Car-body plants that weld with heavy spot guns need a floor-mounted industrial robot arm with six axes, delivered with the dress that carries cables and hoses to its tool. Line builders buy such arms in lots on framework tenders, judged on price, cycle time and hours lost.

A gun with its changer weighs up to 210 kg and hangs well off the flange. One arm serves the body in front and the racks behind, so there may be no dead sector round its foot. It works three shifts in weld spatter and dust, at 0 to 45 °C. In a power cut it must hold its tool in any pose. Fitters must be able to change the tool's conduit without opening the arm. The control cabinet is supplied separately.

The maker is a machine builder with a machine shop and an assembly hall. Tooling for the whole arm may cost 600,000 dollars, and each assembly station has two fitters and a hoist.

| Need | Target or limit |
|---|---|
| Yearly volume | 1,500 |
| Payload | 210 kg |
| Reach, foot axis to wrist centre | 2,655 mm |
| Tool's weight moment | 1,300 N m about forearm roll and wrist tilt, 700 N m about the flange axis |
| Speed | first three axes 90 deg/s, wrist axes 120 deg/s |
| Wrist tilt with dress | 110 deg each way |
| Repeatability | 0.1 mm |
| Mass with dress | 1,300 kg at most |
| End stops, first three axes | hold the drive's peak torque; stop the loaded arm from full speed |
| Position memory without power | 1 year |
| Floor plate | eight M20 bolts, at ±275, ±235 and ±235, ±275 mm from the foot axis |
| Tool face | ISO 9409-1, circle of 125 mm |
| Tool conduit | 80 mm outside |
| Works cost with dress | 25,000 dollars at most |

The designer's answer:

**What 210 kg at 2,655 mm asks**

I number the axes J1 at the foot to J6 at the flange. J2 lies 312 mm ahead of J1, the lower arm is 1,075 mm long, and the forearm runs 1,280 mm forward, 225 mm above J3. With the lower arm 76° forward, the reach is 312 + 1,075 sin 76° + √(1,280² + 225²) = 2,655 mm.

The tool weighs 210 × 9.81 = 2,060 N. With its own moment it loads J2 with 2,060 × 2.343 + 1,300 = 6,130 N m, and J3 with 2,060 × 1.30 + 1,300 = 3,980 N m. With the arm's weight I estimate 10,700 and 5,200 N m.

**A shoulder that needs help**

Unaided, J2 would need 10,700 / (220 × 0.85) = 57 N m from its motor without end, almost twice what J3 needs. A counterweight 0.6 m behind J2 that gives 6,000 N m weighs 6,000 / (9.81 × 0.6) = 1,020 kg, most of the mass limit.

A spring balancer does it in far less. Its can swings on trunnions at the turret's rear, and its rod pulls a pin 150 mm from J2. Three nested springs give about 23 kN upright and 40 kN fully forward, where 40 kN × 0.150 m = 6,000 N m. Neighbouring springs are wound opposite ways, so their coils cannot run into each other. Over the whole range I estimate that at most 5,600 N m is left to the drive.

**Keeping weight off the wrist**

Three wrist motors of 9 kg at the wrist would add 27 × 9.81 × 1.30 = 344 N m to J3, which has only 100 N m to spare. So they stand at the elbow and drive through three concentric shafts of 45, 30 and 15 mm. The inner one turns at 2,970 rpm. Two needle bushes in the middle tube lift its first whirl to an estimated 3,900 rpm.

The forearm is an aluminium tube, 148 mm outside with a 9 mm wall. Where that thin wall begins, 830 mm from the wrist centre, tool and 70 kg wrist bend it with about 3,580 N m. Over 128,800 mm³ that is 28 MPa.

**Six axes from two sizes of motor**

For the cost aim, J1 to J3 share one size of motor, of 30 N m, and J4 to J6 another, of 9 N m; the ratios suit them to their axes. After losses, J2 gives 30 × 220 × 0.85 = 5,600 N m against 5,600, and J3 gives 5,300 against 5,200. J4 and J5, at 210:1, give 1,450 against 1,300; J6, at 131:1, gives 850 against 700. J1 carries no weight moment. Its peak of 11,000 N m brings the tool alone, held 1,300 / 2,060 = 0.63 m beyond the wrist centre, so 210 × 3.285² = 2,270 kg m², to 120 deg/s in 0.43 s.

Speed limits the ratios: J2 at 105 deg/s turns its motor at 3,850 of 4,000 rpm, and J4 at 140 deg/s at 4,900 of 5,000. Spring-applied brakes hold 35 × 220 = 7,700 N m at J2 and 35 × 210 = 7,350 at J3.

All reducers are bought cycloidal units. Their main bearings carry the next link; plain planetary sets would need separate large bearings and seats. At J5 a ball bearing in the fork's second leg shares the tilting load.

**Turning more than once round**

Two fixed lugs 50 mm wide, 265 mm from J1, would shut off 100 / 265 rad, or 22°. Instead a dog hangs under the turret and swings to either side when it meets a pin in the base, which leaves ±185°. The peak torque puts 11,000 / 0.265 = 41.5 kN on the pin, about 83 mm above its root. That is 281 MPa in 50 mm of S355, which yields at 335, so it springs back. From about 84 kN it bends, takes up an estimated 5 kJ, and is renewed.

J2 and J3 stop on urethane pads. Pads 15 mm high have no stroke for a full-speed blow. J3's lower lug reaches 12 mm past the elbow's machined face, and so meets 34 of its pad's 35 mm. A lug that ended 2 mm short of that face would meet only 20, and the 69 kN of peak torque and weight would press the pad with about 70 MPa instead of 40. That load stands 20 mm out from the elbow's wall, so the lug is 62 mm wide and 40 mm thick on average: 69,000 × 20 / 16,500 mm³ = 84 MPa at its root. J3's upper lug is shorter than its pad and meets only 42 of the 60 mm of its length. There peak torque and weight give 14,700 / 0.202 = 73 kN, which press about 1,310 mm² with about 55 MPa.

**Cables through the middle**

A loop outside the foot would wind through 370° in the spatter. J1 therefore has a hollow reducer, driven by a wheel round a pipe of 70 mm bore. Twelve screened cables fill 585 of its 3,850 mm², and over a metre of loose length takes up the twist. Their polyurethane jackets bear spatter. Each motor has one power cable with its brake pair, and one encoder cable. Two 48-contact sockets and four D cells sit in the rear panel.

**A conduit that needs slack**

Inside the arm, the 80 mm conduit would need a hollow wrist; J4's reducer has a 40 mm bore. Larger reducers cost more, and a change would open the arm. I run it outside, from a rail on the lower arm through a guide ring and a spring retractor to a holder on the flange. The retractor gives 350 mm; its spring rises from about 46 to 290 N.

**Iron behind, aluminium in front**

Base, turret and lower arm are ductile iron: the mass limit allows it, and it is cheaper than aluminium. Beyond J3, elbow and forearm are A356. Wrist body and tilt housing go back to iron, for strength in little room.

At 1,500 a year, sand casting fits the tooling money; welded links would need long jigged welding and still be machined. The main milled faces get 3 mm of stock. The lower arm parts along its front ridge, with 1.5° of draft from there. Brackets and sheet covers are laser cut, and bent where they fold, without tooling. Encoder caps, 4,500 a year of each size, pay for a mould. The spur gears are hobbed, all of module 2.

**Putting it together and getting back in**

The turret is filled upside down on a turning stand. The base goes on, is bolted through its open floor, and both are turned upright. The J2 reducer and lower arm follow. The balancer is closed on a bench and pinned in with the arm upright; a jacking screw in its lid takes the springs' force meanwhile. Elbow and forearm come as units, and the wrist is built on from its body outward. Long sliding keys let the wrist come off whole. The pipe's seal comes out from the deck, the stop pin after one screw, and the panel with its loom clamps.

**Check against the brief**

- Payload: to be tested. J2 has no reserve on estimate, and J3 2%, so both loads must first be worked out from weighed links; if they are higher, the motors and reducers must be larger.
- Reach: met, 2,655 mm. Full circle: met, 370°.
- Tool moment: to be tested. The drives give 1,450 and 850 N m, but the wrist reducers are rated above catalogue units of their size, so before release their maker must prove the rating, or larger ones go in.
- Speed: the motors and ratios allow 105 deg/s or more, and 140 or more at the wrist. With the full load at full stretch it isn't shown: 5,600 N m at 90 deg/s takes 8.8 kW at J2, and 5,200 takes 8.2 at J3, but their motors are rated at 5.5. At J4 and J5, 1,300 N m at 120 deg/s takes the whole 2.7 kW before losses. The motors' heating over a welding cycle must be worked out, and any that fails enlarged.
- Wrist tilt: missed in part. The dress allows 119°, but only 95° while the conduit's holder is within 45° of the forearm. To clear it, the holder would have to stand ahead of the flange, beside the gun, so its clamp, which grips the round flange at any angle, is to be set for each gun, and the buyer asked whether his welds then keep it out of that quarter. The dress also limits J3: the stop allows 140° upward, but the conduit's loop would meet the lower arm a little sooner, so the controller's limit is to be found on the first arm.
- Repeatability, spatter, dust and temperature: to be tested.
- Three shifts: open; the life of reducers, gears and balancer springs is still to be calculated for the buyer's cycle.
- Mass: met on estimate, 1,120 of 1,300 kg.
- End stops: J1 misses the full-speed stop; at 120 deg/s the tool alone brings 5 kJ to the pin, all that it takes up, and the arm's own mass adds more. The pin must be thicker, sized for tool and arm together, and stand further out to clear the turret; dog, clevis and base must bear its harder blow and still leave the full circle. J2 and J3 miss the full-speed stop and rely on controller and brakes. Even their hold at peak torque is to be tested. Buffers with a stroke worked out from the loaded arm's energy, each met by its lug over the full width and length, must replace these pads, and may cost some degrees of swing, but none of J2's 76° forward, which the reach needs. The model that follows still has the thin pin and the pads, and no arm may be released until all three axes have their new stops.
- Power cut: met by the brakes' ratings: 7,700 N m against 5,600 at J2, 7,350 against 5,200 at J3, 12 × 210 = 2,520 against 1,300 at J4 and J5, and 12 × 131 = 1,570 against 700 at J6.
- Position memory: met; 12 Ah / 0.06 mA far exceeds a year.
- Floor plate: met, eight holes for M20 at ±275, ±235 and ±235, ±275 mm. Tool face: met, M10 on a circle of 125 mm. Conduit: met, 80 mm, and changed from outside.
- Volume, and two fitters with a hoist: to be tested on the first lot.
- Works cost and tooling: not costed; quotes are still to be set against the 25,000 and 600,000 dollars. Two motor sizes, iron castings, the outside conduit and untooled sheet parts serve them.

design.py (build123d, millimetres) builds the pieces and their assembly, and ends with product, the parts list, where each made piece names the folder of its shop programs. Its other words: bodies: what moves as one, the first standing still; joins: how the copies of a body hold; joints: a tree, each at 0 in the pose drawn; stops: copies that meet at the end of a range; loops: pins that close a linkage; couples: gears, screws, belts and cables; followers: pushed along until they touch; springs: their two ends; cables: drawn only; order: each copy with the way it comes from, and how far; show: about six seconds of the product at work; stands: false if it is held, hung or bolted down; mounted: what a wall, door or bench holds; pushed: stays until it is moved on; yearly: how many are made in a year; spec: the ratings, loads, sizes and flows of such a product; drives: what moves each axis; tools: tool points with their payload; harnesses: wires and cables with their ends, holds and runs, cut to length. Part 1 of 5:

FILE: design.py
"""Six-axis industrial arm, 210 kg at 2,655 mm, with a tool conduit and its retractor. It points to -y; its left side is +x."""

import math
from typing import NamedTuple

from build123d import *


# ---------------------------------------------------------------- kinds of sizes

WAYS = {"+X": (1, 0, 0), "-X": (-1, 0, 0), "+Y": (0, 1, 0), "-Y": (0, -1, 0), "+Z": (0, 0, 1), "-Z": (0, 0, -1)}
ACROSS = {"+X": "+Y", "-X": "-Y", "+Y": "-X", "-Y": "+X", "+Z": "+X", "-Z": "+X"}
CUT, KEEP = Mode.SUBTRACT, Mode.INTERSECT


def polar(r, angle):
    return r * math.cos(math.radians(angle)), r * math.sin(math.radians(angle))


def beside(along, angle, left):
    """So far along a line at that angle, and so far to its left."""
    return tuple(a + b for a, b in zip(polar(along, angle), polar(left, angle + 90)))


LUG_FRONT, LUG_BACK = 128, 113  # the faces of the lower arm's stop lug, in degrees about J2
ELBOW_LUG, HEAD_STOP = 107, -34  # the face of the elbow's upper lug and of the pad that it meets, in degrees about J3
DOG_SWING = 90  # of J1's stop dog, to each side
SLANTS = {name: (0, *polar(1, angle)) for name, angle in (("ahead", LUG_FRONT + 90), ("back", LUG_BACK - 90), ("up", HEAD_STOP + 90))}


def direction(way):
    return WAYS.get(way) or SLANTS[way]


def facing(way, x=0, y=0, z=0):
    return Plane((x, y, z), x_dir=WAYS[ACROSS.get(way, "+X")], z_dir=direction(way))


def ring(d, count):
    return [polar(d / 2, (k + 0.5) * 360 / count) for k in range(count)]


def four(u, v):
    return [(u, v), (-u, v), (-u, -v), (u, -v)]


def both(half):
    """An outline from its right half."""
    return [*half, *((-u, v) for u, v in reversed(half) if u)]


def quartered(quarter):
    return both([*((u, -v) for u, v in reversed(quarter)), *quarter])


def octagon(flats):
    return ring(flats / math.cos(math.pi / 8), 8)


def on(plane, points=((0, 0),), height=0):
    return [tuple(plane.from_local_coords((u, v, height))) for u, v in points]


def free(d):
    """A pilot that slides into a seat of this size, H7/h7."""
    return d - PLAY


def tight(d):
    """A bore that is pressed onto a ground shaft of this size."""
    return d - round(0.015 + d / 1000, 3)


def through_posts(spread):
    return tuple(post + k * spread for post in POSTS for k in (-1, 0, 1))


class Cut(NamedTuple):
    """A machined feature whose mouths lie at these points and look that way.
    face: stock taken off a round face; flat: off a square one; seat: a bore that fits, with a lead-in; bore: one without; spigot: a pilot left standing;
    hole; sink: a counterbore; groove: for an O-ring, in a face; recess: for a circlip, in a bore; back: stock off the far side of a flange; tap; ream;
    flank: a straight wall, so long, that the side of a cutter leaves."""

    kind: str
    way: str
    at: list
    d: float
    depth: float = 0
    cored: float = 0
    looks: str = ""
    drilled: float = 0


class Stop(NamedTuple):
    """The seat of a stop pad, which lies along x unless it is turned."""

    way: str
    at: tuple
    turn: float = 0

    @property
    def place(self):
        return facing(self.way, *self.at).location * Rot(0, 0, self.turn)

    @property
    def threads(self):
        return Cut("tap", self.way, on(Plane(self.place), STOP_HOLES), 6, 14)


class Motor(NamedTuple):
    flats: float
    length: float
    flange: float
    pilot: float
    circle: float
    screw: int
    shaft: float
    reach: float
    key: float
    boss: float
    boss_height: float
    journal: float
    bearing: float
    socket: float
    rotor: float


class Reducer(NamedTuple):
    """Along its axis from the case's mounting face: the spigot lies behind, flange and nose in front, then the carrier's hub."""

    d: float
    body: float
    spigot: float
    flange: float
    nose: float
    hub: float
    bore: float
    sun: float
    cranks: float
    case_circle: float
    case_count: int
    case_screw: int
    hub_circle: float
    hub_screw: int
    hub_angles: tuple
    ratio: float
    hub_seal: float = 0
    through: bool = False
    tapped_at: tuple = ()

    @property
    def top(self):
        return self.flange + self.nose + 2 * PILOT

    @property
    def case_holes(self):
        return [p for a in self.tapped_at for p in four(*polar(self.case_circle / 2, a))] or ring(self.case_circle, self.case_count)

    @property
    def hub_holes(self):
        return [polar(self.hub_circle / 2, a) for a in self.hub_angles]


class Leg(NamedTuple):
    """A straight stretch of a folded strip: its length, its edges, its holes (along, across, diameter) and the bend that follows."""

    length: float
    left: float
    right: float
    holes: tuple = ()
    bend: float = 0


class Strip(NamedTuple):
    t: float
    r: float
    legs: list


class Plate(NamedTuple):
    t: float
    r: float
    outline: list
    holes: list
    windows: tuple = ()


# ---------------------------------------------------------------- sizes

J2_AHEAD, J2_HIGH, LOWER_ARM, ELBOW_RISE, FOREARM, HAND = 312, 670, 1075, 225, 1280, 215
STOCK, DRAFT, LEAD, PILOT, PLAY, PRESS = 3, 1.5, 0.6, 3, 0.04, 0.03
EDGE_BREAK = 0.3  # cut edges that a hand meets are broken so much in the program, or tumbled
SNUG = 0.02  # a bearing's seat is so much under size, N7
PITCH = {3: 0.5, 4: 0.7, 5: 0.8, 6: 1, 8: 1.25, 10: 1.5, 12: 1.75, 16: 2, 20: 2.5, 24: 2}  # M24 is fine
CORE = {3: 2.5, 4: 3.3, 5: 4.2, 6: 5, 8: 6.8, 10: 8.5, 12: 10.2, 16: 14, 20: 17.5, 24: 22}
CLEAR = {3: 3.4, 4: 4.5, 5: 5.5, 6: 6.6, 8: 9, 10: 11, 12: 13.5, 16: 17.5, 20: 22}
HEAD = {3: 5.5, 4: 7, 5: 8.5, 6: 10, 8: 13, 10: 16, 12: 18, 16: 24, 20: 30}
SINK = {5: 10, 6: 11, 8: 14, 10: 18, 12: 20, 16: 26}
COUNTERSINK = 13.44  # ISO 10642, M6
ORIGIN, TOOLING = [(0, 0, 0)], 8

# Motors and reducers are built to the robot maker's order, so their sizes are no catalogue's
# Both rotors work at 23 kPa of shear in the air gap, which a sealed motor bears without end: 30 and 9 N m
LARGE = Motor(flats=174, length=240, flange=18, pilot=114.3, circle=200, screw=12, shaft=32, reach=79, key=10, boss=80, boss_height=27, journal=40, bearing=80, socket=40,
              rotor=87)
SMALL = Motor(flats=128, length=135, flange=12, pilot=110, circle=145, screw=8, shaft=24, reach=58, key=8, boss=66, boss_height=16, journal=30, bearing=62, socket=26,
              rotor=74)
SHAFT_SHOULDER = 8
CAP_HEIGHT, CAP_WALL, CAP_DRAFT = 10, 2.5, 1.5
CAP_FILLET = CAP_WALL / 2  # in the inside corners
CAP_HOLE = [(0, 0), (CLEAR[4] / 2 + 0.15, 0), (CLEAR[4] / 2, CAP_HEIGHT), (0, CAP_HEIGHT)]
GASKET_T, GASKET_WIDTH, GASKET_CORNERS, CAP_COLLAR = 2, 5, (5, 2), (6.5, 1.4)  # collars round the cap's screws set the foam's squeeze
BOARD_D, BOARD_T, BOARD_POST, BOARD_HOLES = 54, 1.6, 7, [(-21, 0), (21, 0)]
SOCKET_BACK, SOCKET_SIDE, SOCKET_FOOT, SOCKET_NOSE, ENCODER_SOCKET = 26, 15, 7, 26, 15
LEAD_OUTLET = (14, 6, 7, 6)  # the encoder socket's leads come out under the cap: width, depth, height, from the side
# Each ring of screws (class 12.9) holds three times its joint's rated torque by friction
POSTS = (60, 180, 300)
J1 = Reducer(466, 400, 8, 55, 55, 340, 104, 116, 236, 428, 16, 12, 290, 16, through_posts(18), 45)
J2 = Reducer(332, 280, 55, 26, 37, 250, 56, 48, 152, 306, 16, 12, 216, 16, tuple(range(40, 340, 20)), 220)
J3 = Reducer(310, 258, 38, 54, 17, 224, 56, 48, 140, 284, 12, 12, 188, 16, tuple(range(12, 360, 24)), 210)
# The screws of J4's hub and J6's case stand where a straight key passes the wrist
J4 = Reducer(228, 190, 22, 44, 0, 172, 40, 64, 116, 208, 12, 8, 148, 10, tuple(b for a in (12, 60, 80) for b in (a, 180 - a, 180 + a, -a)), 70, hub_seal=112)
J5 = Reducer(216, 176, 4, 25, 28, 140, 30, 22, 76, 199, 12, 8, 114, 12, through_posts(21), 81, hub_seal=129, through=True)
J6 = Reducer(160, 128, 8, 36, 0, 112, 30, 22, 58, 144, 8, 8, 88, 10, through_posts(23), 81, hub_seal=100, through=True, tapped_at=(60, 74))
J5_HEADS, J5_COVER_HOLES, J5_COVER_THREAD = 9, ring(J5.case_circle, 6), 12  # J5's case screws are sunk in its steel, under a cover with screws of its own
INPUT_BEARING, J1_INPUT_BEARING = (42, 20.04, 12), (125, 100.04, 13)
CORD, GROOVE, GROOVE_OVER = 2, (2.6, 1.6), 4.4  # O-rings: section, groove, and its diameter over the pilot's
MODULE, BACKLASH = 2, 0.08
TEETH = {"J1": (30, 120), "J4": (25, 75), "J5": (27, 70), "J6": (37, 60)}  # pinion and wheel
KEYS = {"Key 5": (5, 14), "Key 8": (8, 16), "Sliding key 5": (5, 40), "Sliding key 8": (8, 45)}  # DIN 6885: width and length
KEY_HEIGHT, KEY_PROUD, KEY_PLAY = 5, 2, 0.08  # a hub that slides has its keyway so much wider
SEALS = {"Pipe seal": (80, 100, 12), "Forearm seal": (60, 75, 8), "Wheel seal": (30, 50, 7), "Tube seal": (30, 42, 7), "Inner shaft seal": (15, 21, 3),
         "Rod wiper": (40, 50, 7), "Fork seal": (60, 80, 7)}  # lip seals: shaft, seat, width
SHAFT_CLIPS = {15: (14.4, 1.2, 17.9), 25: (24.2, 1.2, 27.7), 30: (29.2, 1.5, 33.8), 45: (44, 1.5, 48.6),
               55: (54, 1.5, 58.6)}  # snap rings WR by shaft: groove, thickness, outside
BORE_CLIPS = {32: (33.7, 27.3, 1.2, 1.3), 75: (78, 66, 2.5, 2.65)}  # circlips DIN 472 by bore: groove, inside, thickness, the groove's width
# The stops are met a degree or two beyond each range. The pads of J2 and J3 bear the drive's peak torque and the loaded arm's weight, 85 and 69 kN, at 35 and 40 MPa
# (J3's upper pad, which its lug meets on 42 of 60 mm, bears 73 kN at 55 MPa),
# and an overrun at teaching speed; from full speed the controller's limits and the brakes must stop these two axes. After a blow the pads are renewed
STOP_PADS, STOP_HEIGHT, STOP_PLATE, STOP_HOLES = {"Large stop": (72, 45), "Stop": (60, 35)}, 15, 4, [(-18, 0), (18, 0)]

# Base, from the floor at J1
PLATE_TOP, RELIEF, FOOT_FROM, RIM_TOP, FLOOR_UNDER, J1_FACE = 35, 8, (220, 188), 209, 124, 266
BASE_PLATE = quartered([(306, 273), (310, 276), (310, 324), (281, 353), (232, 353), (229, 348)])
J1_PLANE = facing("-Z", z=J1_FACE)
J1_FLOOR = J1_FACE - J1.top + PILOT
PEDESTAL = [(0, 30), (305, 30), (305, PLATE_TOP), (J1.d / 2, 160), (J1.d / 2, RIM_TOP + STOCK), (0, RIM_TOP + STOCK)]
PEDESTAL_ROOM = [(0, 0), (262, 0), (262, 24), (288, 30), (234, FLOOR_UNDER), (60, FLOOR_UNDER), (60, J1_FLOOR), (206, J1_FLOOR), (208, RIM_TOP + STOCK),
                 (0, RIM_TOP + STOCK)]
PANEL_Y, PANEL_Z, REAR_TOP = 420, 110, 205
REAR_BOX = both([(185, 100), (185, 290), (200, 328), (282, 354), (282, PANEL_Y)])
REAR_ROOM = both([(173, 170), (173, 294), (191, 338), (266, 363), (266, PANEL_Y - 14)])
SIDE_BOX, SIDE_ROOM = (-306, -190, -110, 110, 30, 172), (-294, -225, -98, 98, 24, 158)
FRONT_STEPS = [(-348, both([(93, 30), (93, PLATE_TOP), (80, 50)])), (-300, both([(82, 45), (66, 68)]))]
STOP_PIN_X, STOP_PIN_D, STOP_PIN_SUNK, STOP_PIN_HIGH, STOP_BOSS_TOP = 265, 50, 80, 94, 174
STOP_PIN = [(0, -STOP_PIN_SUNK), (STOP_PIN_D / 2 - 1, -STOP_PIN_SUNK), (free(STOP_PIN_D) / 2, 2 - STOP_PIN_SUNK), (free(STOP_PIN_D) / 2, STOP_PIN_HIGH - 3),
            (STOP_PIN_D / 2 - 3, STOP_PIN_HIGH), (0, STOP_PIN_HIGH)]
STOP_BLOCK, STOP_PIN_SCREW = (-300, -222, -55, 55, 84, 165), (SIDE_BOX[0], 0, 110)
# J1's grease goes in at the deck, and leaves from the foot of the reducer, through its carrier and the base's floor
J1_PORT, J1_PORT_D, J1_PORT_RISE = (128, 89), 8, 18
J1_OUTLET, CARRIER_PORT = (243, J1_PORT[1], 137), (J1_PORT[0], -J1_PORT[1])
FLOOR_HOLES = [*four(275, 235), *four(235, 275)]  # for M20
PANEL_HOLES = [*four(250, 80), (0, 80), (0, -80)]
PANEL_PLANE = facing("+Y", 0, PANEL_Y, PANEL_Z)
CLAMP_HOLES = [(-26, 0), (26, 0)]
TRAY_Z, TRAY_CLAMPS = 98, (-42, 42)  # the looms' first clamps come out with the panel
TRAY = Strip(6, 8, [Leg(40, -23, 23, ((9, 0, 6), (29, 0, 6)), 90), Leg(131, -23, 23), Leg(40, -80, 80, tuple((20, x + u, 6) for x in TRAY_CLAMPS for u, _ in CLAMP_HOLES))])
TRAY_HOLES = [(0, TRAY_Z - PANEL_Z - along) for along, _, _ in TRAY.legs[0].holes]
EARTH_AT, BASE_EARTH = (0, 50), (0, 240, 160)
EARTH_STUD, EARTH_NUT, TOOTHED_WASHER, EARTH_RINGS = 25, (6, 10, 5.2), (11, 6.4, 0.7), 1
BASE_CUTS = [
    Cut("flat", "-Z", on(Plane.XY, four(306, 272)), 176),
    Cut("hole", "-Z", on(Plane.XY, FLOOR_HOLES), 24, PLATE_TOP - 2),
    Cut("sink", "-Z", on(J1_PLANE, J1.hub_holes, J1_FACE - FLOOR_UNDER), SINK[16], 2),
    Cut("face", "+Z", [(0, 0, RIM_TOP)], J1.d + 6, cored=410),
    Cut("seat", "+Z", [(-STOP_PIN_X, 0, STOP_BOSS_TOP)], STOP_PIN_D, STOP_PIN_SUNK, STOP_PIN_D - 8),
    Cut("seat", "+Z", [(0, 0, J1_FLOOR)], J1.hub, PILOT, 116),
    Cut("hole", "+Z", on(J1_PLANE, J1.hub_holes, J1.top), CLEAR[16], 28),
    Cut("sink", "+Z", on(Plane.XY, FLOOR_HOLES, PLATE_TOP), 43, 5),
]
BASE_TOOLING = [Cut("hole", "+Z", on(Plane.XY, four(208, 316), PLATE_TOP), TOOLING, 40)]  # the fixture needs the rear two
BASE_JIG = [
    BASE_TOOLING[0]._replace(d=16),
    Cut("tap", "+Y", on(PANEL_PLANE, PANEL_HOLES), 6, 17),
    Cut("tap", "+Y", [BASE_EARTH], 6, 10),
    Cut("tap", "+X", [(282, 385, 105)], 12, 20),
    Cut("tap", "-X", [(-287, 385, 105)], 12, 25),
    Cut("tap", "-X", [STOP_PIN_SCREW], 10, 22),
    Cut("hole", "-Z", [(-STOP_PIN_X, 0, STOP_BLOCK[4])], 10, 12),  # a drain
    Cut("hole", "+Z", [(*J1_PORT, J1_FLOOR - PILOT)], J1_PORT_D, J1_FLOOR - PILOT - J1_OUTLET[2] - 3),
    Cut("tap", "+X", [J1_OUTLET], 16, 16, drilled=J1_OUTLET[0] - J1_PORT[0] + 2),
]
INLETS, INLET_SIZE, INLET_HOLES, INLET_FLANGE = [(-42, 0), (42, 0)], (34, 111), four(16, 65), 5  # bulkhead housings of size 24 B
BATTERY_AT, BATTERY_SIZE, BATTERY_HOLES, CELL = (158, 0), (146, 72), [(0, -44), (0, 44)], (34.2, 61.5)  # IEC R20 cells
BATTERY_FLANGE, BATTERY_DEPTH, BATTERY_LID_HOLES = 10, 36, four(60, 44)
PANEL = Plate(5, 8, four(262, 92), [*((*p, CLEAR[6]) for p in PANEL_HOLES + TRAY_HOLES), *((u + a, v + b, 4) for u, v in INLETS for a, b in INLET_HOLES),
                                    *((BATTERY_AT[0] + a, b, 5) for a, b in BATTERY_HOLES), (*EARTH_AT, 6)],
              [*((*p, INLET_SIZE[0] + 1, INLET_SIZE[1] + 1) for p in INLETS), (*BATTERY_AT, BATTERY_SIZE[0] + 1, BATTERY_SIZE[1] + 1)])

# Turret, from the floor at J1
DECK, DECK_T, CHEEK_D, CHEEK, J2_MOTOR_X, J1_MOTOR_Z = 380, 20, 340, 55, -60, 432
TRUNNION_Y, BALANCER_X, HORN_GAP, HORN_T, HORN_EYE = 285, 202, 168, 45, 96
HORN_OUT = BALANCER_X + HORN_GAP + HORN_T
J1_MOTOR = facing("+Z", -MODULE * sum(TEETH["J1"]) / 2, 0, J1_MOTOR_Z)
J2_MOTOR = facing("-X", J2_MOTOR_X, -J2_AHEAD, J2_HIGH)
J2_PLANE = facing("+X", CHEEK, -J2_AHEAD, J2_HIGH)
TURRET_RING = [(0, J1_FACE - STOCK), (236, J1_FACE - STOCK), (236, 325), (205, 325), (205, DECK - 5), (0, DECK - 5)]
GEAR_ROOM = [(0, 250), (190, 250), (190, 340), (170, 350), (90, 350), (78, 322), (46, 322), (46, DECK + 5), (0, DECK + 5)]
DECK_OUTLINE = [(HORN_OUT, -120), (HORN_OUT, 228), (-60, 228), (-175, 170), (-175, 85), (-262, 85), (-280, 40), (-280, -40), (-262, -85), (-175, -85), (-175, -170),
                (-60, -228), (60, -245), (120, -222), (175, -182), (222, -120)]
LEFT_WING = [(HORN_OUT, -139), (HORN_OUT, -100), (222, -100), (222, -126), (254, -143), (252, -178), (368, -186)]
RIGHT_WINGS = [(-265, -165, -188, -90, 345, DECK), (-265, -165, 90, 188, 345, DECK)]
LEFT_HORN = [(-139, 345), (-139, DECK), (-15, 422), (-15, 483), (50, 505), (112, 548), (251, 699), (328, 656), (307, 570), (247, 483), (228, 390), (228, 325), (-6, 325)]
RIGHT_HORN = [(-200, 790), (277, 714), (328, 656), (307, 570), (247, 483), (228, 390), (228, 365), (152, 365), (152, 495), (110, 540), (20, 560), (-200, 590)]
HORN_BLOCK = [(-127, 370), (-127, 419), (-100, 490), (-15, 490), (-15, 370)]
HORN_BLOCK_PLAN = [(342, -127), (378, -127), (HORN_OUT, -15), (337, -15), (324, -57)]
HORN_TOP_PAD = [(100, 735), (100, 752), (195, 737), (195, 720)]
CROSS_RIB = [(135, 370), (150, 402), (185, 402), (205, 440), (236, 440), (228, 390), (228, 370)]
CHEEK_FOOT = [(-165, 330), (-165, 620), (-425, 555), (-315, 455), (-262, 330)]
CHEEK_ROOM = [(-150, 384), (-150, 580), (-178, 580), (-205, 553), (-255, 521), (-312, 511), (-345, 511), (-300, 463), (-252, 345), (-222, 345), (-208, 384)]
CHEEK_GUSSET = [(-50, 330), (-140, 330), (-140, DECK), (-50, 545)]
FRONT_LUG = [(-440, 600), (-462, 588), (-518, 552), (-500, 522), (-400, 500), (-400, 600)]
REAR_LUG = [(-212, 781), (-140, 861), (-118, 836), (-170, 730)]
MARK_LUGS = [(15, 55, -300, -220, 296, 450), (0, 20, -452, -420, 775, 803), (-256, -225, -15, 15, 285, 365)]
TURRET_PADS = [(47, 62, -430, -400, 492, 518), (-16, -6, -30, 50, 705, 742), (-60, -50, -345, -275, 790, 812)]
CHEEK_BEVEL, CHEEK_PADS, LUG_STUD = 8, ((96, 20), (111, 14), (187, 38)), (-290, 402)  # the pads on the bevel: angle about J2, width
FORK_PADS = [(-68, 363), (178, 363)]
HORN_PADS, HORN_HOLES = [(64, 158, 443, 490), (204, 232, 471, 543)], [(85, 466), (137, 466), (218, 527), (218, 487)]
TRUNNION_HOLES = ring(72, 4)
TRUNNIONS = [facing("+X", HORN_OUT, TRUNNION_Y, J2_HIGH), facing("-X", 2 * BALANCER_X - HORN_OUT, TRUNNION_Y, J2_HIGH)]
DECK_CLAMPS, SIDE_CLAMP = [Plane((283, y, DECK + 6)) for y in (-25, 55)], Plane((-245, 110, DECK + 38), x_dir=(0, 0, 1), z_dir=(-1, 0, 0))
TURRET_CLAMPS = [*DECK_CLAMPS, SIDE_CLAMP]
# J1 turns more than once round, so its stop is a dog like an anchor, which hangs in a clevis under the deck. The base's pin swings it up
# until one fluke lies on the deck's rest and the other hooks the pin
DOG_Z, DOG_T, DOG_STEM, DOG_FLUKES, DOG_THROAT, DOG_REACH = 300, 25, 54, 104, 55, 90
DOG_BORE = Cut("hole", "+Z", [(0, 0, DOG_T)], 25.1, DOG_T + 1)  # 25 D9, free on its dowel
DOG_SLOT, DOG_CHEEKS, CLEVIS_X, DOG_PIN = 28, both([(14, -26), (30, -10), (70, 62)]), 306, 80
DOG_SHIM = (35, 25.1, 1.2)  # DIN 988, chosen to suit the cast slot
J1_WHEEL_Z, J1_BEARING_Z = 294, 322
# The upper seal goes in from above, flush with a collar on the deck, and a cap on the pipe sheds water and spatter over both
PIPE_COLLAR, COLLAR_TOP, PIPE_CAP_Z = 112, DECK + 8, DECK + 11
# The cable pipe is pressed into the carrier up to its collar; its hardened and ground seal track is smaller, and passes that seat untouched
PIPE_Z, PIPE_LENGTH, PIPE_BORE, PIPE_END, PIPE_SEAT, PIPE_GRIP, PIPE_TRACK = 138, 263, 70, 76, 84, (12, 46), (230, 250)
PIPE = [(PIPE_BORE / 2, 0), (PIPE_END / 2, 0), (PIPE_END / 2, 8), (44.5, 8), (44.5, PIPE_GRIP[0]), *((PIPE_SEAT / 2 + PRESS, z) for z in PIPE_GRIP), (40.5, 52),
        (40.5, PIPE_TRACK[0] - 2), *((SEALS["Pipe seal"][0] / 2, z) for z in PIPE_TRACK), (39, PIPE_CAP_Z - PIPE_Z), (PIPE_END / 2, PIPE_CAP_Z - PIPE_Z),
        (PIPE_END / 2, PIPE_LENGTH), (PIPE_BORE / 2, PIPE_LENGTH)]
PIPE_CAP = [(PIPE_END / 2 + 0.4, 0), (58.5, 0), (58.5, -7), (61, -7), (61, 1.5), (44, 3.5), (PIPE_END / 2 + 0.4, 3.5), (PIPE_END / 2 - PRESS, 3.1),
            (PIPE_END / 2 - PRESS, 0.4)]
TURRET_PLUGS = [("+Z", (60, 110, DECK), 33), ("+Z", (-100, 135, DECK), 33), ("+Z", (-10, -J2_AHEAD, J2_HIGH + CHEEK_D / 2), 38),
                ("-X", (-CHEEK, -J2_AHEAD, J2_HIGH - 130.5), 37)]
TURRET_CUTS = [
    Cut("face", "-Z", on(J1_PLANE), 480, cored=376),
    Cut("seat", "-Z", on(J1_PLANE), J1.body, J1.spigot + 1, 376),
    Cut("seat", "-Z", [(0, 0, J1_BEARING_Z)], 125, 13, 88),  # H7: the pinion's force stands still on the outer ring, which slides in
    Cut("sink", "-Z", [(0, 0, J1_BEARING_Z + 13)], 118, 1, 88),  # clears the inner ring
    Cut("tap", "-Z", on(J1_PLANE, J1.case_holes), 12, 24),
    Cut("flat", "+Z", on(J1_MOTOR), 190),
    Cut("seat", "+Z", on(J1_MOTOR), LARGE.pilot, 6, 86),
    Cut("tap", "+Z", on(J1_MOTOR, ring(LARGE.circle, 4)), 12, 24),
    Cut("seat", "-Z", [(0, 0, J1_BEARING_Z + 14)], SEALS["Pipe seal"][1], COLLAR_TOP - J1_BEARING_Z - 13, 88),
    Cut("face", "+X", on(J2_PLANE), CHEEK_D + 6, cored=268),
    Cut("seat", "+X", on(J2_PLANE), J2.body, J2.spigot + 1, 268),
    Cut("tap", "+X", on(J2_PLANE, J2.case_holes), 12, 26),
    Cut("face", "-X", on(J2_MOTOR), 250, cored=56),
    Cut("seat", "-X", on(J2_MOTOR), LARGE.pilot, 6, 56),
    Cut("tap", "-X", on(J2_MOTOR, ring(LARGE.circle, 4)), 12, 22),
]
HORN_CUTS = [cut for way, plane in zip(("+X", "-X"), TRUNNIONS) for cut in (Cut("face", way, on(plane), HORN_EYE + 6, cored=32),
    Cut("seat", way, on(plane), 40, HORN_T + 1, 34), Cut("tap", way, on(plane, TRUNNION_HOLES), 8, 18))]
TURRET_TOOLING = [
    Cut("hole", "+Z", on(Plane.XY, [(335, 100), (335, 30), (-215, 170), (-215, -170)], DECK), TOOLING, 37),
    Cut("hole", "-X", [(2 * BALANCER_X - HORN_OUT, y, z) for y, z in ((-100, 740), (-100, 610), (170, 700), (70, 580))], TOOLING, HORN_T + 2),
]
TURRET_JIG = [
    Cut("tap", "+X", [(HORN_OUT + 5, y + k * 28, z) for y, z in FORK_PADS for k in (-1, 0, 1)], 12, 20),
    Cut("tap", "+X", [(HORN_OUT + 5, *p) for p in HORN_HOLES], 10, 16),
    Cut("tap", "-X", [(-265, y + k * 28, 363) for y in (-139, 139) for k in (-1, 0, 1)], 12, 20),
    *(Cut("tap", way, on(plane, CLAMP_HOLES), 6, 14) for way, plane in zip(("+Z", "+Z", "-X"), TURRET_CLAMPS)),
    *(Cut("tap", way, [at], 10, depth) for way, at, depth in TURRET_PLUGS),
    Cut("seat", "+X", [(CLEVIS_X, 0, DOG_Z)], 25, DOG_PIN + 2),
]

# Lower arm, from J2. Its mould parts along the ridge of its front, and its sides have draft from there
HUB_D, HUB_X, RIDGE_X, OUTER_X, HEAD_D, HEAD_X, CRANK = 380, 84, 190, 321, 330, 232, 150
HUB_FLOOR, HEAD_FLOOR, BOSS_X = 186, 298, 333
ARM_SIDE = [(-190, 0), (-210, 30), (-210, 1092), (160, 1092), (157, 1026), (77, 853), (58, 740), (36, 410), (38, 245), (110, 155), (190, 0)]  # its back clears the balancer
ARM_FRONT = [(HUB_X, -200), (HUB_X, 258), (105, 400), (188, 723), (RIDGE_X, 800), (RIDGE_X, 1034), (HEAD_X, 1092), (OUTER_X, 1092), (OUTER_X, 213), (225, 26), (225, -200)]
FOOT_IN, FOOT_OUT, APEX, RIDGE_TOP, SHOULDER, NECK_OUT = (HUB_X, -190, 26), (277, -193, 131), (RIDGE_X, -201, 325), (RIDGE_X, -202, 800), (OUTER_X, -188,
    795), (OUTER_X, -163, 1092)
FOOT_RIDGE = (RIDGE_X, -195, 84)  # the ridge runs on faintly through the foot's facet
ARM_FACETS = [(APEX, RIDGE_TOP, SHOULDER), (APEX, RIDGE_TOP, FOOT_IN), (APEX, FOOT_IN, FOOT_RIDGE), (APEX, FOOT_RIDGE, FOOT_OUT), (RIDGE_TOP, SHOULDER, NECK_OUT),
              (RIDGE_TOP, NECK_OUT, (RIDGE_X, -185, 1034))]
ARM_ROOM_SIDE = [(-178, 60), (-176, 215), (-174, 800), (-156, 1000), (128, 1000), (62, 858), (44, 740), (22, 410), (24, 240), (100, 145), (100, 60)]
ARM_ROOM_FRONT = [(98, 60), (98, 258), (119, 398), (202, 720), (208, 1000), (OUTER_X - 14, 1000), (OUTER_X - 14, 217), (227, 60)]
HUB_WALL, HEAD_WALL = [(0, 0), (164, 0), (160, 165), (184, 180), (192, 340), (0, 340)], [(0, 180), (215, 180), (179, HEAD_X), (160, 250), (163, 340), (0, 340)]
HUB_PLAN = [(HUB_X, -200), (225, -200), (225, 0), (262, 110), (262, 200), (HUB_X, 200)]
HUB_RECESS, HEAD_RECESS, RECESS_CHORD = 332, 300, 98
ROD_SLOT = (BALANCER_X - 22, BALANCER_X + 22, 110, 210, -200, 200)
LUG_TIP, LUG_FLARE = -25, 50  # beyond the turret's lugs J2's stop lug flares, and behind its root the wall is solid to the hub and the front
ARM_LUG = {x: [beside(inner, LUG_FRONT, wider), beside(outer, LUG_FRONT, wider), beside(outer, LUG_BACK, -wider), beside(inner, LUG_BACK, -wider)]
           for x, inner, outer, wider in ((LUG_TIP, 199, 250, STOCK), (LUG_FLARE, 197, 252, STOCK + 2), (HUB_X, 180, 257, 34))}
LUG_ROOT = [(-230, 20), (-10, 20), (-10, 295), (-230, 295)]
HEAD_SEAT = [beside(r, HEAD_STOP, -STOP_HEIGHT - depth) for r, depth in ((177, -STOCK), (243, -STOCK), (243, 26), (177, 26))]  # about J3
HEAD_LUG = [*HEAD_SEAT[:3], (68, -270), (30, -242), (-10 - STOCK, -242), (-10 - STOCK, -180), (30, -180), (110, -140)]
ARM_STOPS = [Stop("ahead", (11, *polar(222, LUG_FRONT))), Stop("back", (11, *polar(222, LUG_BACK))), Stop("-Y", (170.5, -10, LOWER_ARM - 211), 90),
             Stop("up", on(facing("+X", 153, 0, LOWER_ARM), [beside(210, HEAD_STOP, -STOP_HEIGHT)])[0], 90)]
CORE_HOLES = [(255, 330), (255, 800)]  # in the back wall; with the windows they bear the inner core
WINDOWS, WINDOW_SIZE = [(-72, 400), (-80, 770)], (130, 52)
RAIL_BOSSES = [(-158, z) for z in (217, 332, 774, 889)]
SPARE_BOSSES = [(18, 790), (40, 904)]
RIM_BOSSES = [(233, -174, -8), (268, 120, -30)]
ARM_CLAMPS = [Plane((BOSS_X, -30, 240), x_dir=(0, 1, 0), z_dir=(1, 0, 0)).rotated((15, 0, 0)), Plane((BOSS_X, -85, 935), x_dir=(0, 1, 0), z_dir=(1, 0, 0))]
J3_FACE, PIN_X, PIN_SCREW_X = 175, 262, 160
HUB_PLANE, HEAD_PLANE = facing("+X", CHEEK), facing("+X", J3_FACE, 0, LOWER_ARM)
HUB_COVER_HOLES, HEAD_COVER_HOLES = [polar(122, a) for a in (70, 150, 210, 290)], [polar(105, a) for a in (0, 120, 240)]
HUB_COVER, HEAD_COVER, COVER_T = (272, 184), (250, 140), 2
ARM_CUTS = [
    Cut("seat", "-X", on(HUB_PLANE, height=J2.top - PILOT), J2.hub, PILOT),
    Cut("seat", "-X", on(HEAD_PLANE, height=J3.top - PILOT), J3.hub, PILOT),
    Cut("face", "+X", [(BOSS_X, *p) for p in RAIL_BOSSES + SPARE_BOSSES], 42),
    Cut("tap", "+X", [(BOSS_X, *p) for p in RAIL_BOSSES + SPARE_BOSSES], 10, 18),
    Cut("sink", "+X", on(HUB_PLANE, J2.hub_holes, HUB_FLOOR - CHEEK), SINK[16], 17),
    Cut("sink", "+X", on(HEAD_PLANE, J3.hub_holes, HEAD_FLOOR - J3_FACE), SINK[16], 17),
    *(Cut("flank", "-X", [(x, *stop.at[1:])], 70, depth, looks=stop.way) for stop, x, depth in zip(ARM_STOPS, (LUG_TIP, LUG_TIP, 153, 135), (73, 73, 36, 37))),
    Cut("flank", "+X", [(225, 0, 1.5 - HUB_D / 2)], 60, 37, looks="-Z"),  # the gate
]
ARM_TOOLING = [Cut("hole", "+X", [*on(facing("+X", HUB_FLOOR), [polar(131.5, a) for a in (110, 250)]),
                                  *on(facing("+X", HEAD_FLOOR, 0, LOWER_ARM), [polar(119, a) for a in (24, 144, 264)])], TOOLING, 68)]
ARM_JIG = [
    Cut("hole", "+X", on(HUB_PLANE, J2.hub_holes, HUB_FLOOR - 17 - CHEEK), CLEAR[16], 47),
    Cut("hole", "+X", on(HEAD_PLANE, J3.hub_holes, HEAD_FLOOR - 17 - J3_FACE), CLEAR[16], 31),
    Cut("seat", "+X", [(PIN_X, CRANK, 0)], 25, 128),
    Cut("tap", "+Y", [(PIN_SCREW_X, HUB_D / 2, 0)], 10, 33),
    Cut("tap", "+X", [*on(facing("+X", HUB_FLOOR), HUB_COVER_HOLES), *on(facing("+X", HEAD_FLOOR, 0, LOWER_ARM), HEAD_COVER_HOLES)], 4, 10),
    Cut("tap", "+X", [p for plane in ARM_CLAMPS for p in on(plane, CLAMP_HOLES)], 6, 14),
    *(stop.threads for stop in ARM_STOPS),
]

# Balancer, from its trunnions
CAN_D, CAN_BORE, CAN_FRONT, CAN_FLOOR, CAN_END, BLOCK_END = 292, 260, -323, -298, 160, -254
CAN_BLOCK = quartered([(152, 84), (127, 124), (86, 152)])
CAN_BEVEL = [(CAN_FRONT, 142), (CAN_FRONT + 12, 154), (CAN_FRONT, 154)]  # it clears the arm when this leans right back
# Floor and piston each have a step for each spring, which centres it by its bore
SPRING_STEP = 6
SPRING_SEATS = [(51, 2 * SPRING_STEP), (70, 2 * SPRING_STEP), (72, SPRING_STEP), (94, SPRING_STEP), (96, 0)]
CAN_ROOM = [(0, -350), (22, -350), (22, -232), (34, -232), (38, -236), (38, CAN_FLOOR + 20), (48, CAN_FLOOR + 20), *((r, CAN_FLOOR + high) for r, high in SPRING_SEATS),
            (CAN_BORE / 2, CAN_FLOOR), (CAN_BORE / 2, -240), (137, -225), (137, 110), (CAN_BORE / 2, 125), (CAN_BORE / 2, 200), (0, 200)]
CAN_BLOCK_ROOM = quartered([(136, 76), (108, 106), (78, 136)])
CAN_BOSS, CAN_FLATS, LID_HOLES, LID_T = HORN_GAP - 5, 129, ring(276, 8), 15
TRUNNION_RING, TRUNNION_BALL = (55, 20), (47, 25, 35)  # ISO 12240-1 E, size 35: ring (across, wide), ball (across, wide, bore)
# A jacking screw in the lid's middle takes the springs' force while the crank pin goes in or out
LID_JIG = [Cut("hole", "+Z", on(Plane.XY, LID_HOLES, LID_T), CLEAR[6], LID_T + 1), Cut("tap", "+Z", [(0, 0, LID_T)], 16, LID_T + 4)]
CAN_TOOLING = [Cut("hole", "-Y", on(facing("-Y", y=CAN_FRONT), four(113, 113)), TOOLING, 70)]
CAN_CUTS = [
    Cut("face", "+Y", [(0, CAN_END, 0)], CAN_D + 6, cored=CAN_BORE - 6),
    Cut("tap", "+Y", on(facing("+Y", y=CAN_END), LID_HOLES), 6, 18),
    Cut("face", "-Y", [(0, CAN_FRONT, 0)], 130, cored=40),
    Cut("seat", "-Y", [(0, CAN_FRONT, 0)], 50, 93, 44),
    *(cut for way, x in (("+X", CAN_BOSS), ("-X", -CAN_BOSS)) for cut in (Cut("face", way, [(x, 0, 0)], 116),
        Cut("sink", way, [(x, 0, 0)], 48, TRUNNION_RING[1] + 4), Cut("seat", way, [(x, 0, 0)], TRUNNION_RING[0] - SNUG, TRUNNION_RING[1], 48))),
]
PISTON_Y, ROD_D, ROD_FRONT, PIN_Y = 137, 40, -392, CRANK - J2_AHEAD - TRUNNION_Y
PISTON = [(0, -16 - STOCK), (48, -16 - STOCK), *((r, -high) for r, high in SPRING_SEATS), (119, 0), (119.5, 18 + STOCK), (0, 18 + STOCK)]
PISTON_SINK = Cut("sink", "+Z", [(0, 0, 18)], 33, 20)
PISTON_CUTS = [Cut("face", "+Z", [(0, 0, 18)], 246), PISTON_SINK, Cut("face", "-Z", [(0, 0, -16)], 106), Cut("hole", "-Z", [(0, 0, -16)], CLEAR[20], 15)]
ROD_LENGTH = PISTON_Y - 16 - ROD_FRONT
ROD_END, ROD_BALL, ROD_THREAD = (60, 22), (42.86, 31), (37, 94)  # ISO 12240-4 K, size 25: head and ball (across, wide), thread (from, to)
ROD_JIG = [Cut("tap", "-Z", ORIGIN, 24, 44), Cut("tap", "+Z", [(0, 0, ROD_LENGTH)], 20, 42)]
BUSH_SEAT, BUSH_LENGTH, BUSH_HEAD, NIPPLE_AT = 90, 112, 62, 98  # behind its wiper lies a chamber for grease
BUSH = [(20.05, 0), (24.4, 0), (25.02, 2), (25.02, BUSH_SEAT), (BUSH_HEAD / 2, BUSH_SEAT), (BUSH_HEAD / 2, BUSH_LENGTH), (25 + LEAD, BUSH_LENGTH), (25, BUSH_LENGTH - LEAD),
        (25, BUSH_LENGTH - 7), (22, BUSH_LENGTH - 7), (22, BUSH_SEAT + 2), (20.05, BUSH_SEAT)]
BUSH_JIG = [Cut("tap", "-Y", [(0, -BUSH_HEAD / 2, NIPPLE_AT)], 6, 12)]
TRUNNION_PIN = [(0, -72), (16.5, -72), (17.48, -70), (17.48, -47), (19.4, -47), (19.98, -46), (19.98, 0), (HORN_EYE / 2 - EDGE_BREAK, 0),
                (HORN_EYE / 2, EDGE_BREAK), (HORN_EYE / 2, 9.4), (HORN_EYE / 2 - 0.6, 10), (0, 10)]
TRUNNION_CUTS = [Cut("sink", "+Z", on(Plane.XY, TRUNNION_HOLES, 10), SINK[8], 5), Cut("hole", "+Z", on(Plane.XY, TRUNNION_HOLES, 5), CLEAR[8], 7),
                 Cut("tap", "+Z", on(Plane.XY, ring(26, 4), 10), 8, 12)]
CRANK_PIN, DOWEL_D = 120, 25.02
NESTED, SPRING_ROOM = ("outer", "middle", "inner"), PISTON_Y - CAN_FLOOR
# The nested springs are hot coiled from alloy bar, ground, shot peened and preset: together 23 kN with the arm upright, 40 kN right forward
SPRINGS = {  # wire, outside, active coils, free and fitted length
    "outer": (26, 246, 7, 605, SPRING_ROOM),
    "middle": (20, 186, 9.75, 624, SPRING_ROOM - 2 * SPRING_STEP),
    "inner": (16, 138, 12, 570, SPRING_ROOM - 4 * SPRING_STEP),
    "return": (5.6, 94, 20, 600, 534),
}
SPRING_HANDS = dict(zip(NESTED, ("right", "left", "right")))  # neighbours are wound opposite ways, so their coils cannot run into each other

# Elbow housing, from J3
J3_MOTOR, J3_PLANE = facing("-X", 85), facing("+X", J3_FACE)
MOTOR_WALL, GEAR_FLOOR, GEARBOX_FACE, GEARBOX_D, GEARBOX_BORE, SADDLE = -118, -138, -243, 272, 210, 378
WRIST_MOTORS = {axis: facing("+Y", x, MOTOR_WALL, ELBOW_RISE + z) for axis, x, z in (("J4", 60, 80), ("J5", -72, 65), ("J6", -72, -65))}
PINION_ROOMS = (78, 78, 94)
# The cored gear room's roof, and a faced boss on its floor, keep a wall between the grease and the blind threads of forearm and motors
GEAR_ROOF, FLOOR_BOSS_D, FLOOR_BOSS_Y = -211, 72, GEAR_FLOOR - 2
GEARBOX_PLANE, FOREARM_HOLES = facing("-Y", 0, GEARBOX_FACE, ELBOW_RISE), ring(238, 12)
GEARBOX_RING, GEARBOX_GROOVE = (216, 3), Cut("groove", "-Y", on(GEARBOX_PLANE), 223, 2.3, 215)
ELBOW_RING = [(0, 85 - STOCK), (114, 85 - STOCK), (114, 86), (122, 92), (138, 100), (138, 135), (166, 135), (166, 168), (158, 168),
              (158, J3_FACE + STOCK), (0, J3_FACE + STOCK)]
APRON = [(-100, 84), (-119, 90), (-125, 130), (-232, 130), (-228, 20), (-205, -30), (-170, -78), (-125, -120), (-100, -120)]
APRON_ROOM = [(-90, 104), (-215, 104), (-212, 22), (-191, -22), (-158, -67), (-120, -102), (-90, -102)]
ELBOW_WEB = [(-20, 133), (-125, 240), (-238, 215), (-238, 100), (-115, 56)]
ELBOW_GUSSET = (100, 145, [(4, -122), (4, -136), (96, -136), (96, -34)])  # between the motors, it braces the gearbox sideways against the ring
FIN = [(-95, 150), (-118, 302), (-160, 290), (-224, 268), (-232, 250), (-160, 250), (-160, 150)]
LOWER_LUG = [(-242, -15), (-180, -5), (-180, 30), (-242, 30)]
UPPER_LUG = [(-96, 215), polar(222, ELBOW_LUG), polar(172, ELBOW_LUG), (-45, 145), (-66, 140), (-92, 185)]
LUG_RIB = [(-165, 161), (-146, 173), (-80, 181), (-46, 125), (-120, 60), (-165, 100)]
ELBOW_LUGS = [(90, 135, 95, 118, 60, 128), (-10, 55, -150, -110, -122, -105)]
ELBOW_BOSSES = [(67, -198, 356), (102, -232, 358), (114, -182, 360)]
ELBOW_PINS = [(5, -132), (42, -132)]
SADDLE_HOLES = [(x, -190 + y) for x, y in four(14, 35)]
WEB_X, SHELF_X, SHELF_Z, SHELF_HOLES = 138, 160, 274, [(-212, 263), (-178, 263)]
SIDE_PLATE_X, SIDE_PLATE_HOLES = -60, [(-222, 50), (-145, -90)]
ELBOW_CLAMPS = [Plane((-20, -240, 50), x_dir=(0, 0, 1), z_dir=(0, -1, 0)), Plane((-136, -208, 112), x_dir=(0, *polar(1, 122)), z_dir=(-1, 0, 0))]
# The gearbox takes its grease in low on the right and lets it out at the top
GEARBOX_INLET, GEARBOX_OUTLET = (-GEARBOX_D / 2, -165, 160), ELBOW_BOSSES[0]
ELBOW_PLUGS = [("+Y", (126, 138, 0), 22), ("-Z", (126, 0, -138), 22), ("-X", GEARBOX_INLET, 20)]
J6_BEARING, END_CAP = GEAR_FLOOR + 11, (32, 5)  # it comes from behind, lies between a shoulder and a circlip, and fixes the J6 shaft both ways
ELBOW_CUTS = [
    Cut("face", "+X", on(J3_PLANE), 322, cored=238),
    Cut("seat", "+X", on(J3_PLANE), J3.body, J3.spigot + 1, 238),
    Cut("tap", "+X", on(J3_PLANE, J3.case_holes), 12, 27),
    Cut("face", "-X", on(J3_MOTOR), 232, cored=56),
    Cut("seat", "-X", on(J3_MOTOR), LARGE.pilot, 6, 56),
    Cut("tap", "-X", on(J3_MOTOR, ring(LARGE.circle, 4)), 12, 21),
    Cut("face", "-Y", on(GEARBOX_PLANE), GEARBOX_D + 6, cored=200),
    Cut("seat", "-Y", on(GEARBOX_PLANE), GEARBOX_BORE, 6, 200),
    Cut("face", "-Y", [(0, FLOOR_BOSS_Y, ELBOW_RISE)], FLOOR_BOSS_D + 6),
    Cut("tap", "-Y", on(GEARBOX_PLANE, FOREARM_HOLES), 10, 24.5, drilled=27),
    GEARBOX_GROOVE,
    *(cut for plane in WRIST_MOTORS.values() for cut in (Cut("flat", "+Y", on(plane), 138), Cut("seat", "+Y", on(plane), SMALL.pilot, 6, 72),
        Cut("tap", "+Y", on(plane, ring(SMALL.circle, 4)), 8, 15))),
    Cut("face", "+Y", [(0, MOTOR_WALL, ELBOW_RISE)], 50),
    Cut("sink", "+Y", [(0, MOTOR_WALL, ELBOW_RISE)], 28, MOTOR_WALL - GEAR_FLOOR + 3),
    Cut("seat", "+Y", [(0, MOTOR_WALL, ELBOW_RISE)], 32 - SNUG / 2, MOTOR_WALL - J6_BEARING + 9, 28),
    Cut("recess", "+Y", [(0, J6_BEARING + BORE_CLIPS[32][3], ELBOW_RISE)], *BORE_CLIPS[32][::3]),
]
APRON_HOLES = [(-203, 40), (-203, 62), (-180, 62), (-172, -30)]
ELBOW_TOOLING = [
    Cut("hole", "+X", on(J3_PLANE, [polar(151, a) for a in (0, 60, 270, 330)]), TOOLING, 42),
    Cut("hole", "+X", [(150, *p) for p in APRON_HOLES], TOOLING, 18),
    Cut("hole", "-X", [(SIDE_PLATE_X, *p) for p in APRON_HOLES], TOOLING, 22),
    Cut("hole", "-Y", [(x, -232, z) for x, z in ((10, 35), (65, 35), (65, 85), (20, 75))], TOOLING, 22),
    Cut("hole", "-X", on(J3_MOTOR, ring(88, 6), STOCK), TOOLING, 38),
]

ELBOW_JIG = [
    Cut("tap", "+Z", on(Plane.XY, SADDLE_HOLES, SADDLE), 8, 17),
    Cut("tap", "+X", [(SHELF_X, *p) for p in SHELF_HOLES], 6, 15),
    Cut("tap", "-X", [(SIDE_PLATE_X, *p) for p in SIDE_PLATE_HOLES], 6, 15),
    *(Cut("tap", way, on(plane, CLAMP_HOLES), 6, 14) for way, plane in zip(("-Y", "-X"), ELBOW_CLAMPS)),
    *(Cut("tap", way, [at], 10, depth) for way, at, depth in ELBOW_PLUGS),
    Cut("tap", "+Z", [GEARBOX_OUTLET], 16, 20),
]
SHELF_CLAMP_AT = (93, -299)
SHELF = Strip(6, 8, [Leg(26, -335, -165, tuple((SHELF_Z - z, y, CLEAR[6]) for y, z in SHELF_HOLES), 90),
                     Leg(113, -335, -242, tuple((SHELF_CLAMP_AT[0], SHELF_CLAMP_AT[1] + u, 6) for u, _ in CLAMP_HOLES))])
SIDE_PLATE = Plate(3, 6, [(100, 70), (238, 70), (238, 10), (256, 0), (256, -36), (167, -128), (100, -128)], [(-y, z, CLEAR[6]) for y, z in SIDE_PLATE_HOLES])

# Forearm and its shafts, along its axis from above J3
J4_FACE, TUBE_D, PAD_TOP, PADS, PAD_HOLES = -1037, 148, 96, (-435, -606, -777), 46
J4_PLANE = facing("-Y", y=J4_FACE)
REAR_FACE, FLANGE_BACK, FRONT_WALL, TUBE_SEAM = GEARBOX_FACE + 5, -264, -991, -1021
REAR_BEARING, FRONT_BEARING, J4_INPUT_LENGTH = -248, -963, 34
FOREARM_SKIN = [(0, REAR_FACE + STOCK), (108, REAR_FACE + STOCK), (108, GEARBOX_FACE + STOCK), (132, GEARBOX_FACE + STOCK), (132, FLANGE_BACK - 2), (99.5, FLANGE_BACK - 2),
                (TUBE_D / 2, -338), (TUBE_D / 2, -950), (103, -972), (103, -985), (114, -992), (114, TUBE_SEAM + 1.5), (112.5, TUBE_SEAM), (114, TUBE_SEAM - 1.5),
                (114, J4_FACE - STOCK), (0, J4_FACE - STOCK)]
# The tube's wall thickens toward both cones
FOREARM_ROOM = [(0, -200), (33, -200), (33, -272), (48, -272), (54, -264), (86, -268), (60, -338), (65, -450), (65, -880), (62, -953), (86, -972), (84, -978), (52, -978),
                (50, -955), (33, -955), (33, FRONT_WALL + 1), (84, FRONT_WALL), (90, -998), (90, -1080), (0, -1080)]
FOREARM_PLUGS = [("+X", (114, -1005, 0), 28), ("-X", (-114, -1005, 0), 28)]
FOREARM_TOOLING = Cut("hole", "+Y", on(facing("-Y", y=GEARBOX_FACE), [polar(122, a) for a in (0, 90, 150, 210, 270, 300)]), TOOLING, 23)
FOREARM_CUTS = [
    Cut("face", "+Y", [(0, REAR_FACE, 0)], 222, cored=60),
    Cut("spigot", "+Y", [(0, REAR_FACE, 0)], 270, 5, free(GEARBOX_BORE)),
    Cut("seat", "+Y", [(0, REAR_FACE, 0)], 75 - SNUG, REAR_FACE - REAR_BEARING + 16, 62),
    Cut("back", "+Y", [(0, FLANGE_BACK, 0)], 270, 4, 208),
    Cut("hole", "+Y", on(facing("-Y", y=GEARBOX_FACE), FOREARM_HOLES), CLEAR[10], 23),
    FOREARM_TOOLING,
    Cut("face", "-Y", on(J4_PLANE), 234, cored=176),
    Cut("seat", "-Y", on(J4_PLANE), J4.body, J4.spigot + 1, 176),
    Cut("seat", "-Y", [(0, FRONT_WALL, 0)], 75 - SNUG / 2, FRONT_BEARING - FRONT_WALL + 0.5, 65),  # this bearing has room to shift as the tube warms
    Cut("tap", "-Y", on(J4_PLANE, J4.case_holes), 8, 18),
]
FOREARM_JIG = [Cut("tap", "+Z", [(side * PAD_HOLES / 2, y, PAD_TOP) for y in PADS for side in (-1, 1)], 8, 14),
               *(Cut("tap", way, [at], 10, depth) for way, at, depth in FOREARM_PLUGS)]
SHAFT_FROM = {"J4": -214, "J5": -160, "J6": J6_BEARING + 5}
SHAFTS = {  # outside, bore, length, keys and their middles, circlips (the face that each bears on, and the side it lies on)
    "J4": (45, 35, 790, (("Key 8", 17), ("Key 8", 778)), ((SHAFT_FROM["J4"] - REAR_BEARING + 16, 1), (SHAFT_FROM["J4"] - FRONT_BEARING, -1))),
    "J5": (30, 20, 1042, (("Key 8", 17), ("Sliding key 8", 1016)), ((4, -1), (43, 1))),
    "J6": (15, 0, 1140, (("Key 5", 24), ("Sliding key 5", 1115)), ((5, -1), (35, 1))),
    "cross": (15, 0, 81.5, (("Key 5", 11), ("Key 5", 72)), ()),
}
SHAFT_LEAD = (0.4, 1.5)  # the cone at each end
# The J6 shaft runs in two sealed needle bushes, so deep in the ends of the J5 tube. It whirls above 3,900 rpm, and turns at 2,970
STEADY_BUSH, STEADY_DEPTH = (21, 15.04, 16), 120
STEADY_SEATS = [Cut("seat", way, [(0, 0, z)], STEADY_BUSH[0] - SNUG, STEADY_DEPTH) for way, z in (("-Z", 0), ("+Z", SHAFTS["J5"][2]))]
WHEEL_FROM = {"J4": -190, "J5": -164, "J6": J6_BEARING - 9}
GEARS = {  # teeth, their start and end, length, hub, bore, key width
    "J1 pinion": (TEETH["J1"][0], 103, 131, 131, 52, LARGE.shaft - SNUG / 2, LARGE.key),
    "J1 wheel": (TEETH["J1"][1], 0, 24, 28, 107, 100, 8),
    "J4 pinion": (TEETH["J4"][0], 62, 82, 82, 42, SMALL.shaft - SNUG / 2, SMALL.key),
    "J5 pinion": (TEETH["J5"][0], 37, 59, 59, 42, SMALL.shaft - SNUG / 2, SMALL.key),
    "J6 pinion": (TEETH["J6"][0], 14, 32, 52, 42, SMALL.shaft - SNUG / 2, SMALL.key),
    "J4 wheel": (TEETH["J4"][1], 0, 18, 58, SEALS["Forearm seal"][0], tight(45), 8),
    "J5 wheel": (TEETH["J5"][1], 0, 20, 26, 38, tight(30), 8),
    "J6 wheel": (TEETH["J6"][1], 5, 21, 21, 21, tight(15), 5),
    "Wrist wheel": (45, 0, 15, 18, 21, 15 - SNUG / 2, 5),
}
# Each pinion is warmed and slid on, and a centre screw draws it against the shaft's shoulder through a washer
PINION_MOTORS = {"J1 pinion": LARGE, "J4 pinion": SMALL, "J5 pinion": SMALL, "J6 pinion": SMALL}
DRAW_WASHER_D, DRAW_WASHER_T, DRAW_GAP = {LARGE: 40, SMALL: 30}, 6, 2

# Wrist, from its centre
WRIST_FACE = FOREARM + J4_FACE - J4.top + PILOT
NECK_D, NOSE_D, LAY, FORK = 124, 82, MODULE * GEARS["Wrist wheel"][0], 65
J4_OUT, J5_PLANE, J6_PLANE = facing("-Y", y=FOREARM + J4_FACE), facing("+X", -120), facing("-Y", y=-150)
NECK = [(0, 72), (44, 72), (52, 95), (NECK_D / 2, 128), (NECK_D / 2, 172), (65, 180), (0, 180)]
WRIST_SIDE = [(0, 41), (55, 40), (77, 46), (90, 58), (140, 58), (140, -58), (90, -58), (77, -46), (55, -40), (0, -41)]
WRIST_PLAN = [(-46, -50), (46, -50), (46, 77), (28, 90), (28, 140), (-28, 140), (-28, 90), (-46, 77)]
WRIST_PAD, WRIST_PAD_TOP = ((78, 54), [(0, 128)], 90), 60
WRIST_ROOM = [(0, 0), (33.5, 0), (33.5, 35), (29, 35), (29, 52), (32, 58), (32, 134), (51, 146), (51, 210), (0, 210)]
J5_HUB = J5_PLANE.origin.X + J5.top - PILOT
# Each cross shaft runs in two tapered bearings, back to back. A screw draws wheel, cones, spacer and mitre gear against the shaft's head,
# so no force of fitting passes the rollers; the spacer is ground to the length that leaves them no play
CROSS_FROM, CROSS_HEAD, CONE_X, CONES_END, WHEEL_END, END_WASHER = 18, (19, 3), 40, 82, 100, (20, 4)
CROSS_JIG = [Cut("tap", "+Z", [(0, 0, SHAFTS["cross"][2])], 6, 14)]
SLEEVE_D, SLEEVE_X, SLEEVE_LENGTH, SLEEVE_FACE, SLEEVE_SCREW_X = 45, 35, 48, 57, 52
FORK_SEAL, FORK_BEARING, FORK_CLIP = 59, 67, 80  # on the sleeve that carries the fork's second leg
SHIM, MITRE_SHIM = (55, 45.1, 1), (74.9, 60, 1)  # DIN 988; their thickness is chosen to set the small mitre gears' backlash, and the preload of J5's
PUSH_HOLES = ring(44, 3)  # pins through the wheel press the sleeve in, and screws through it pull the sleeve out
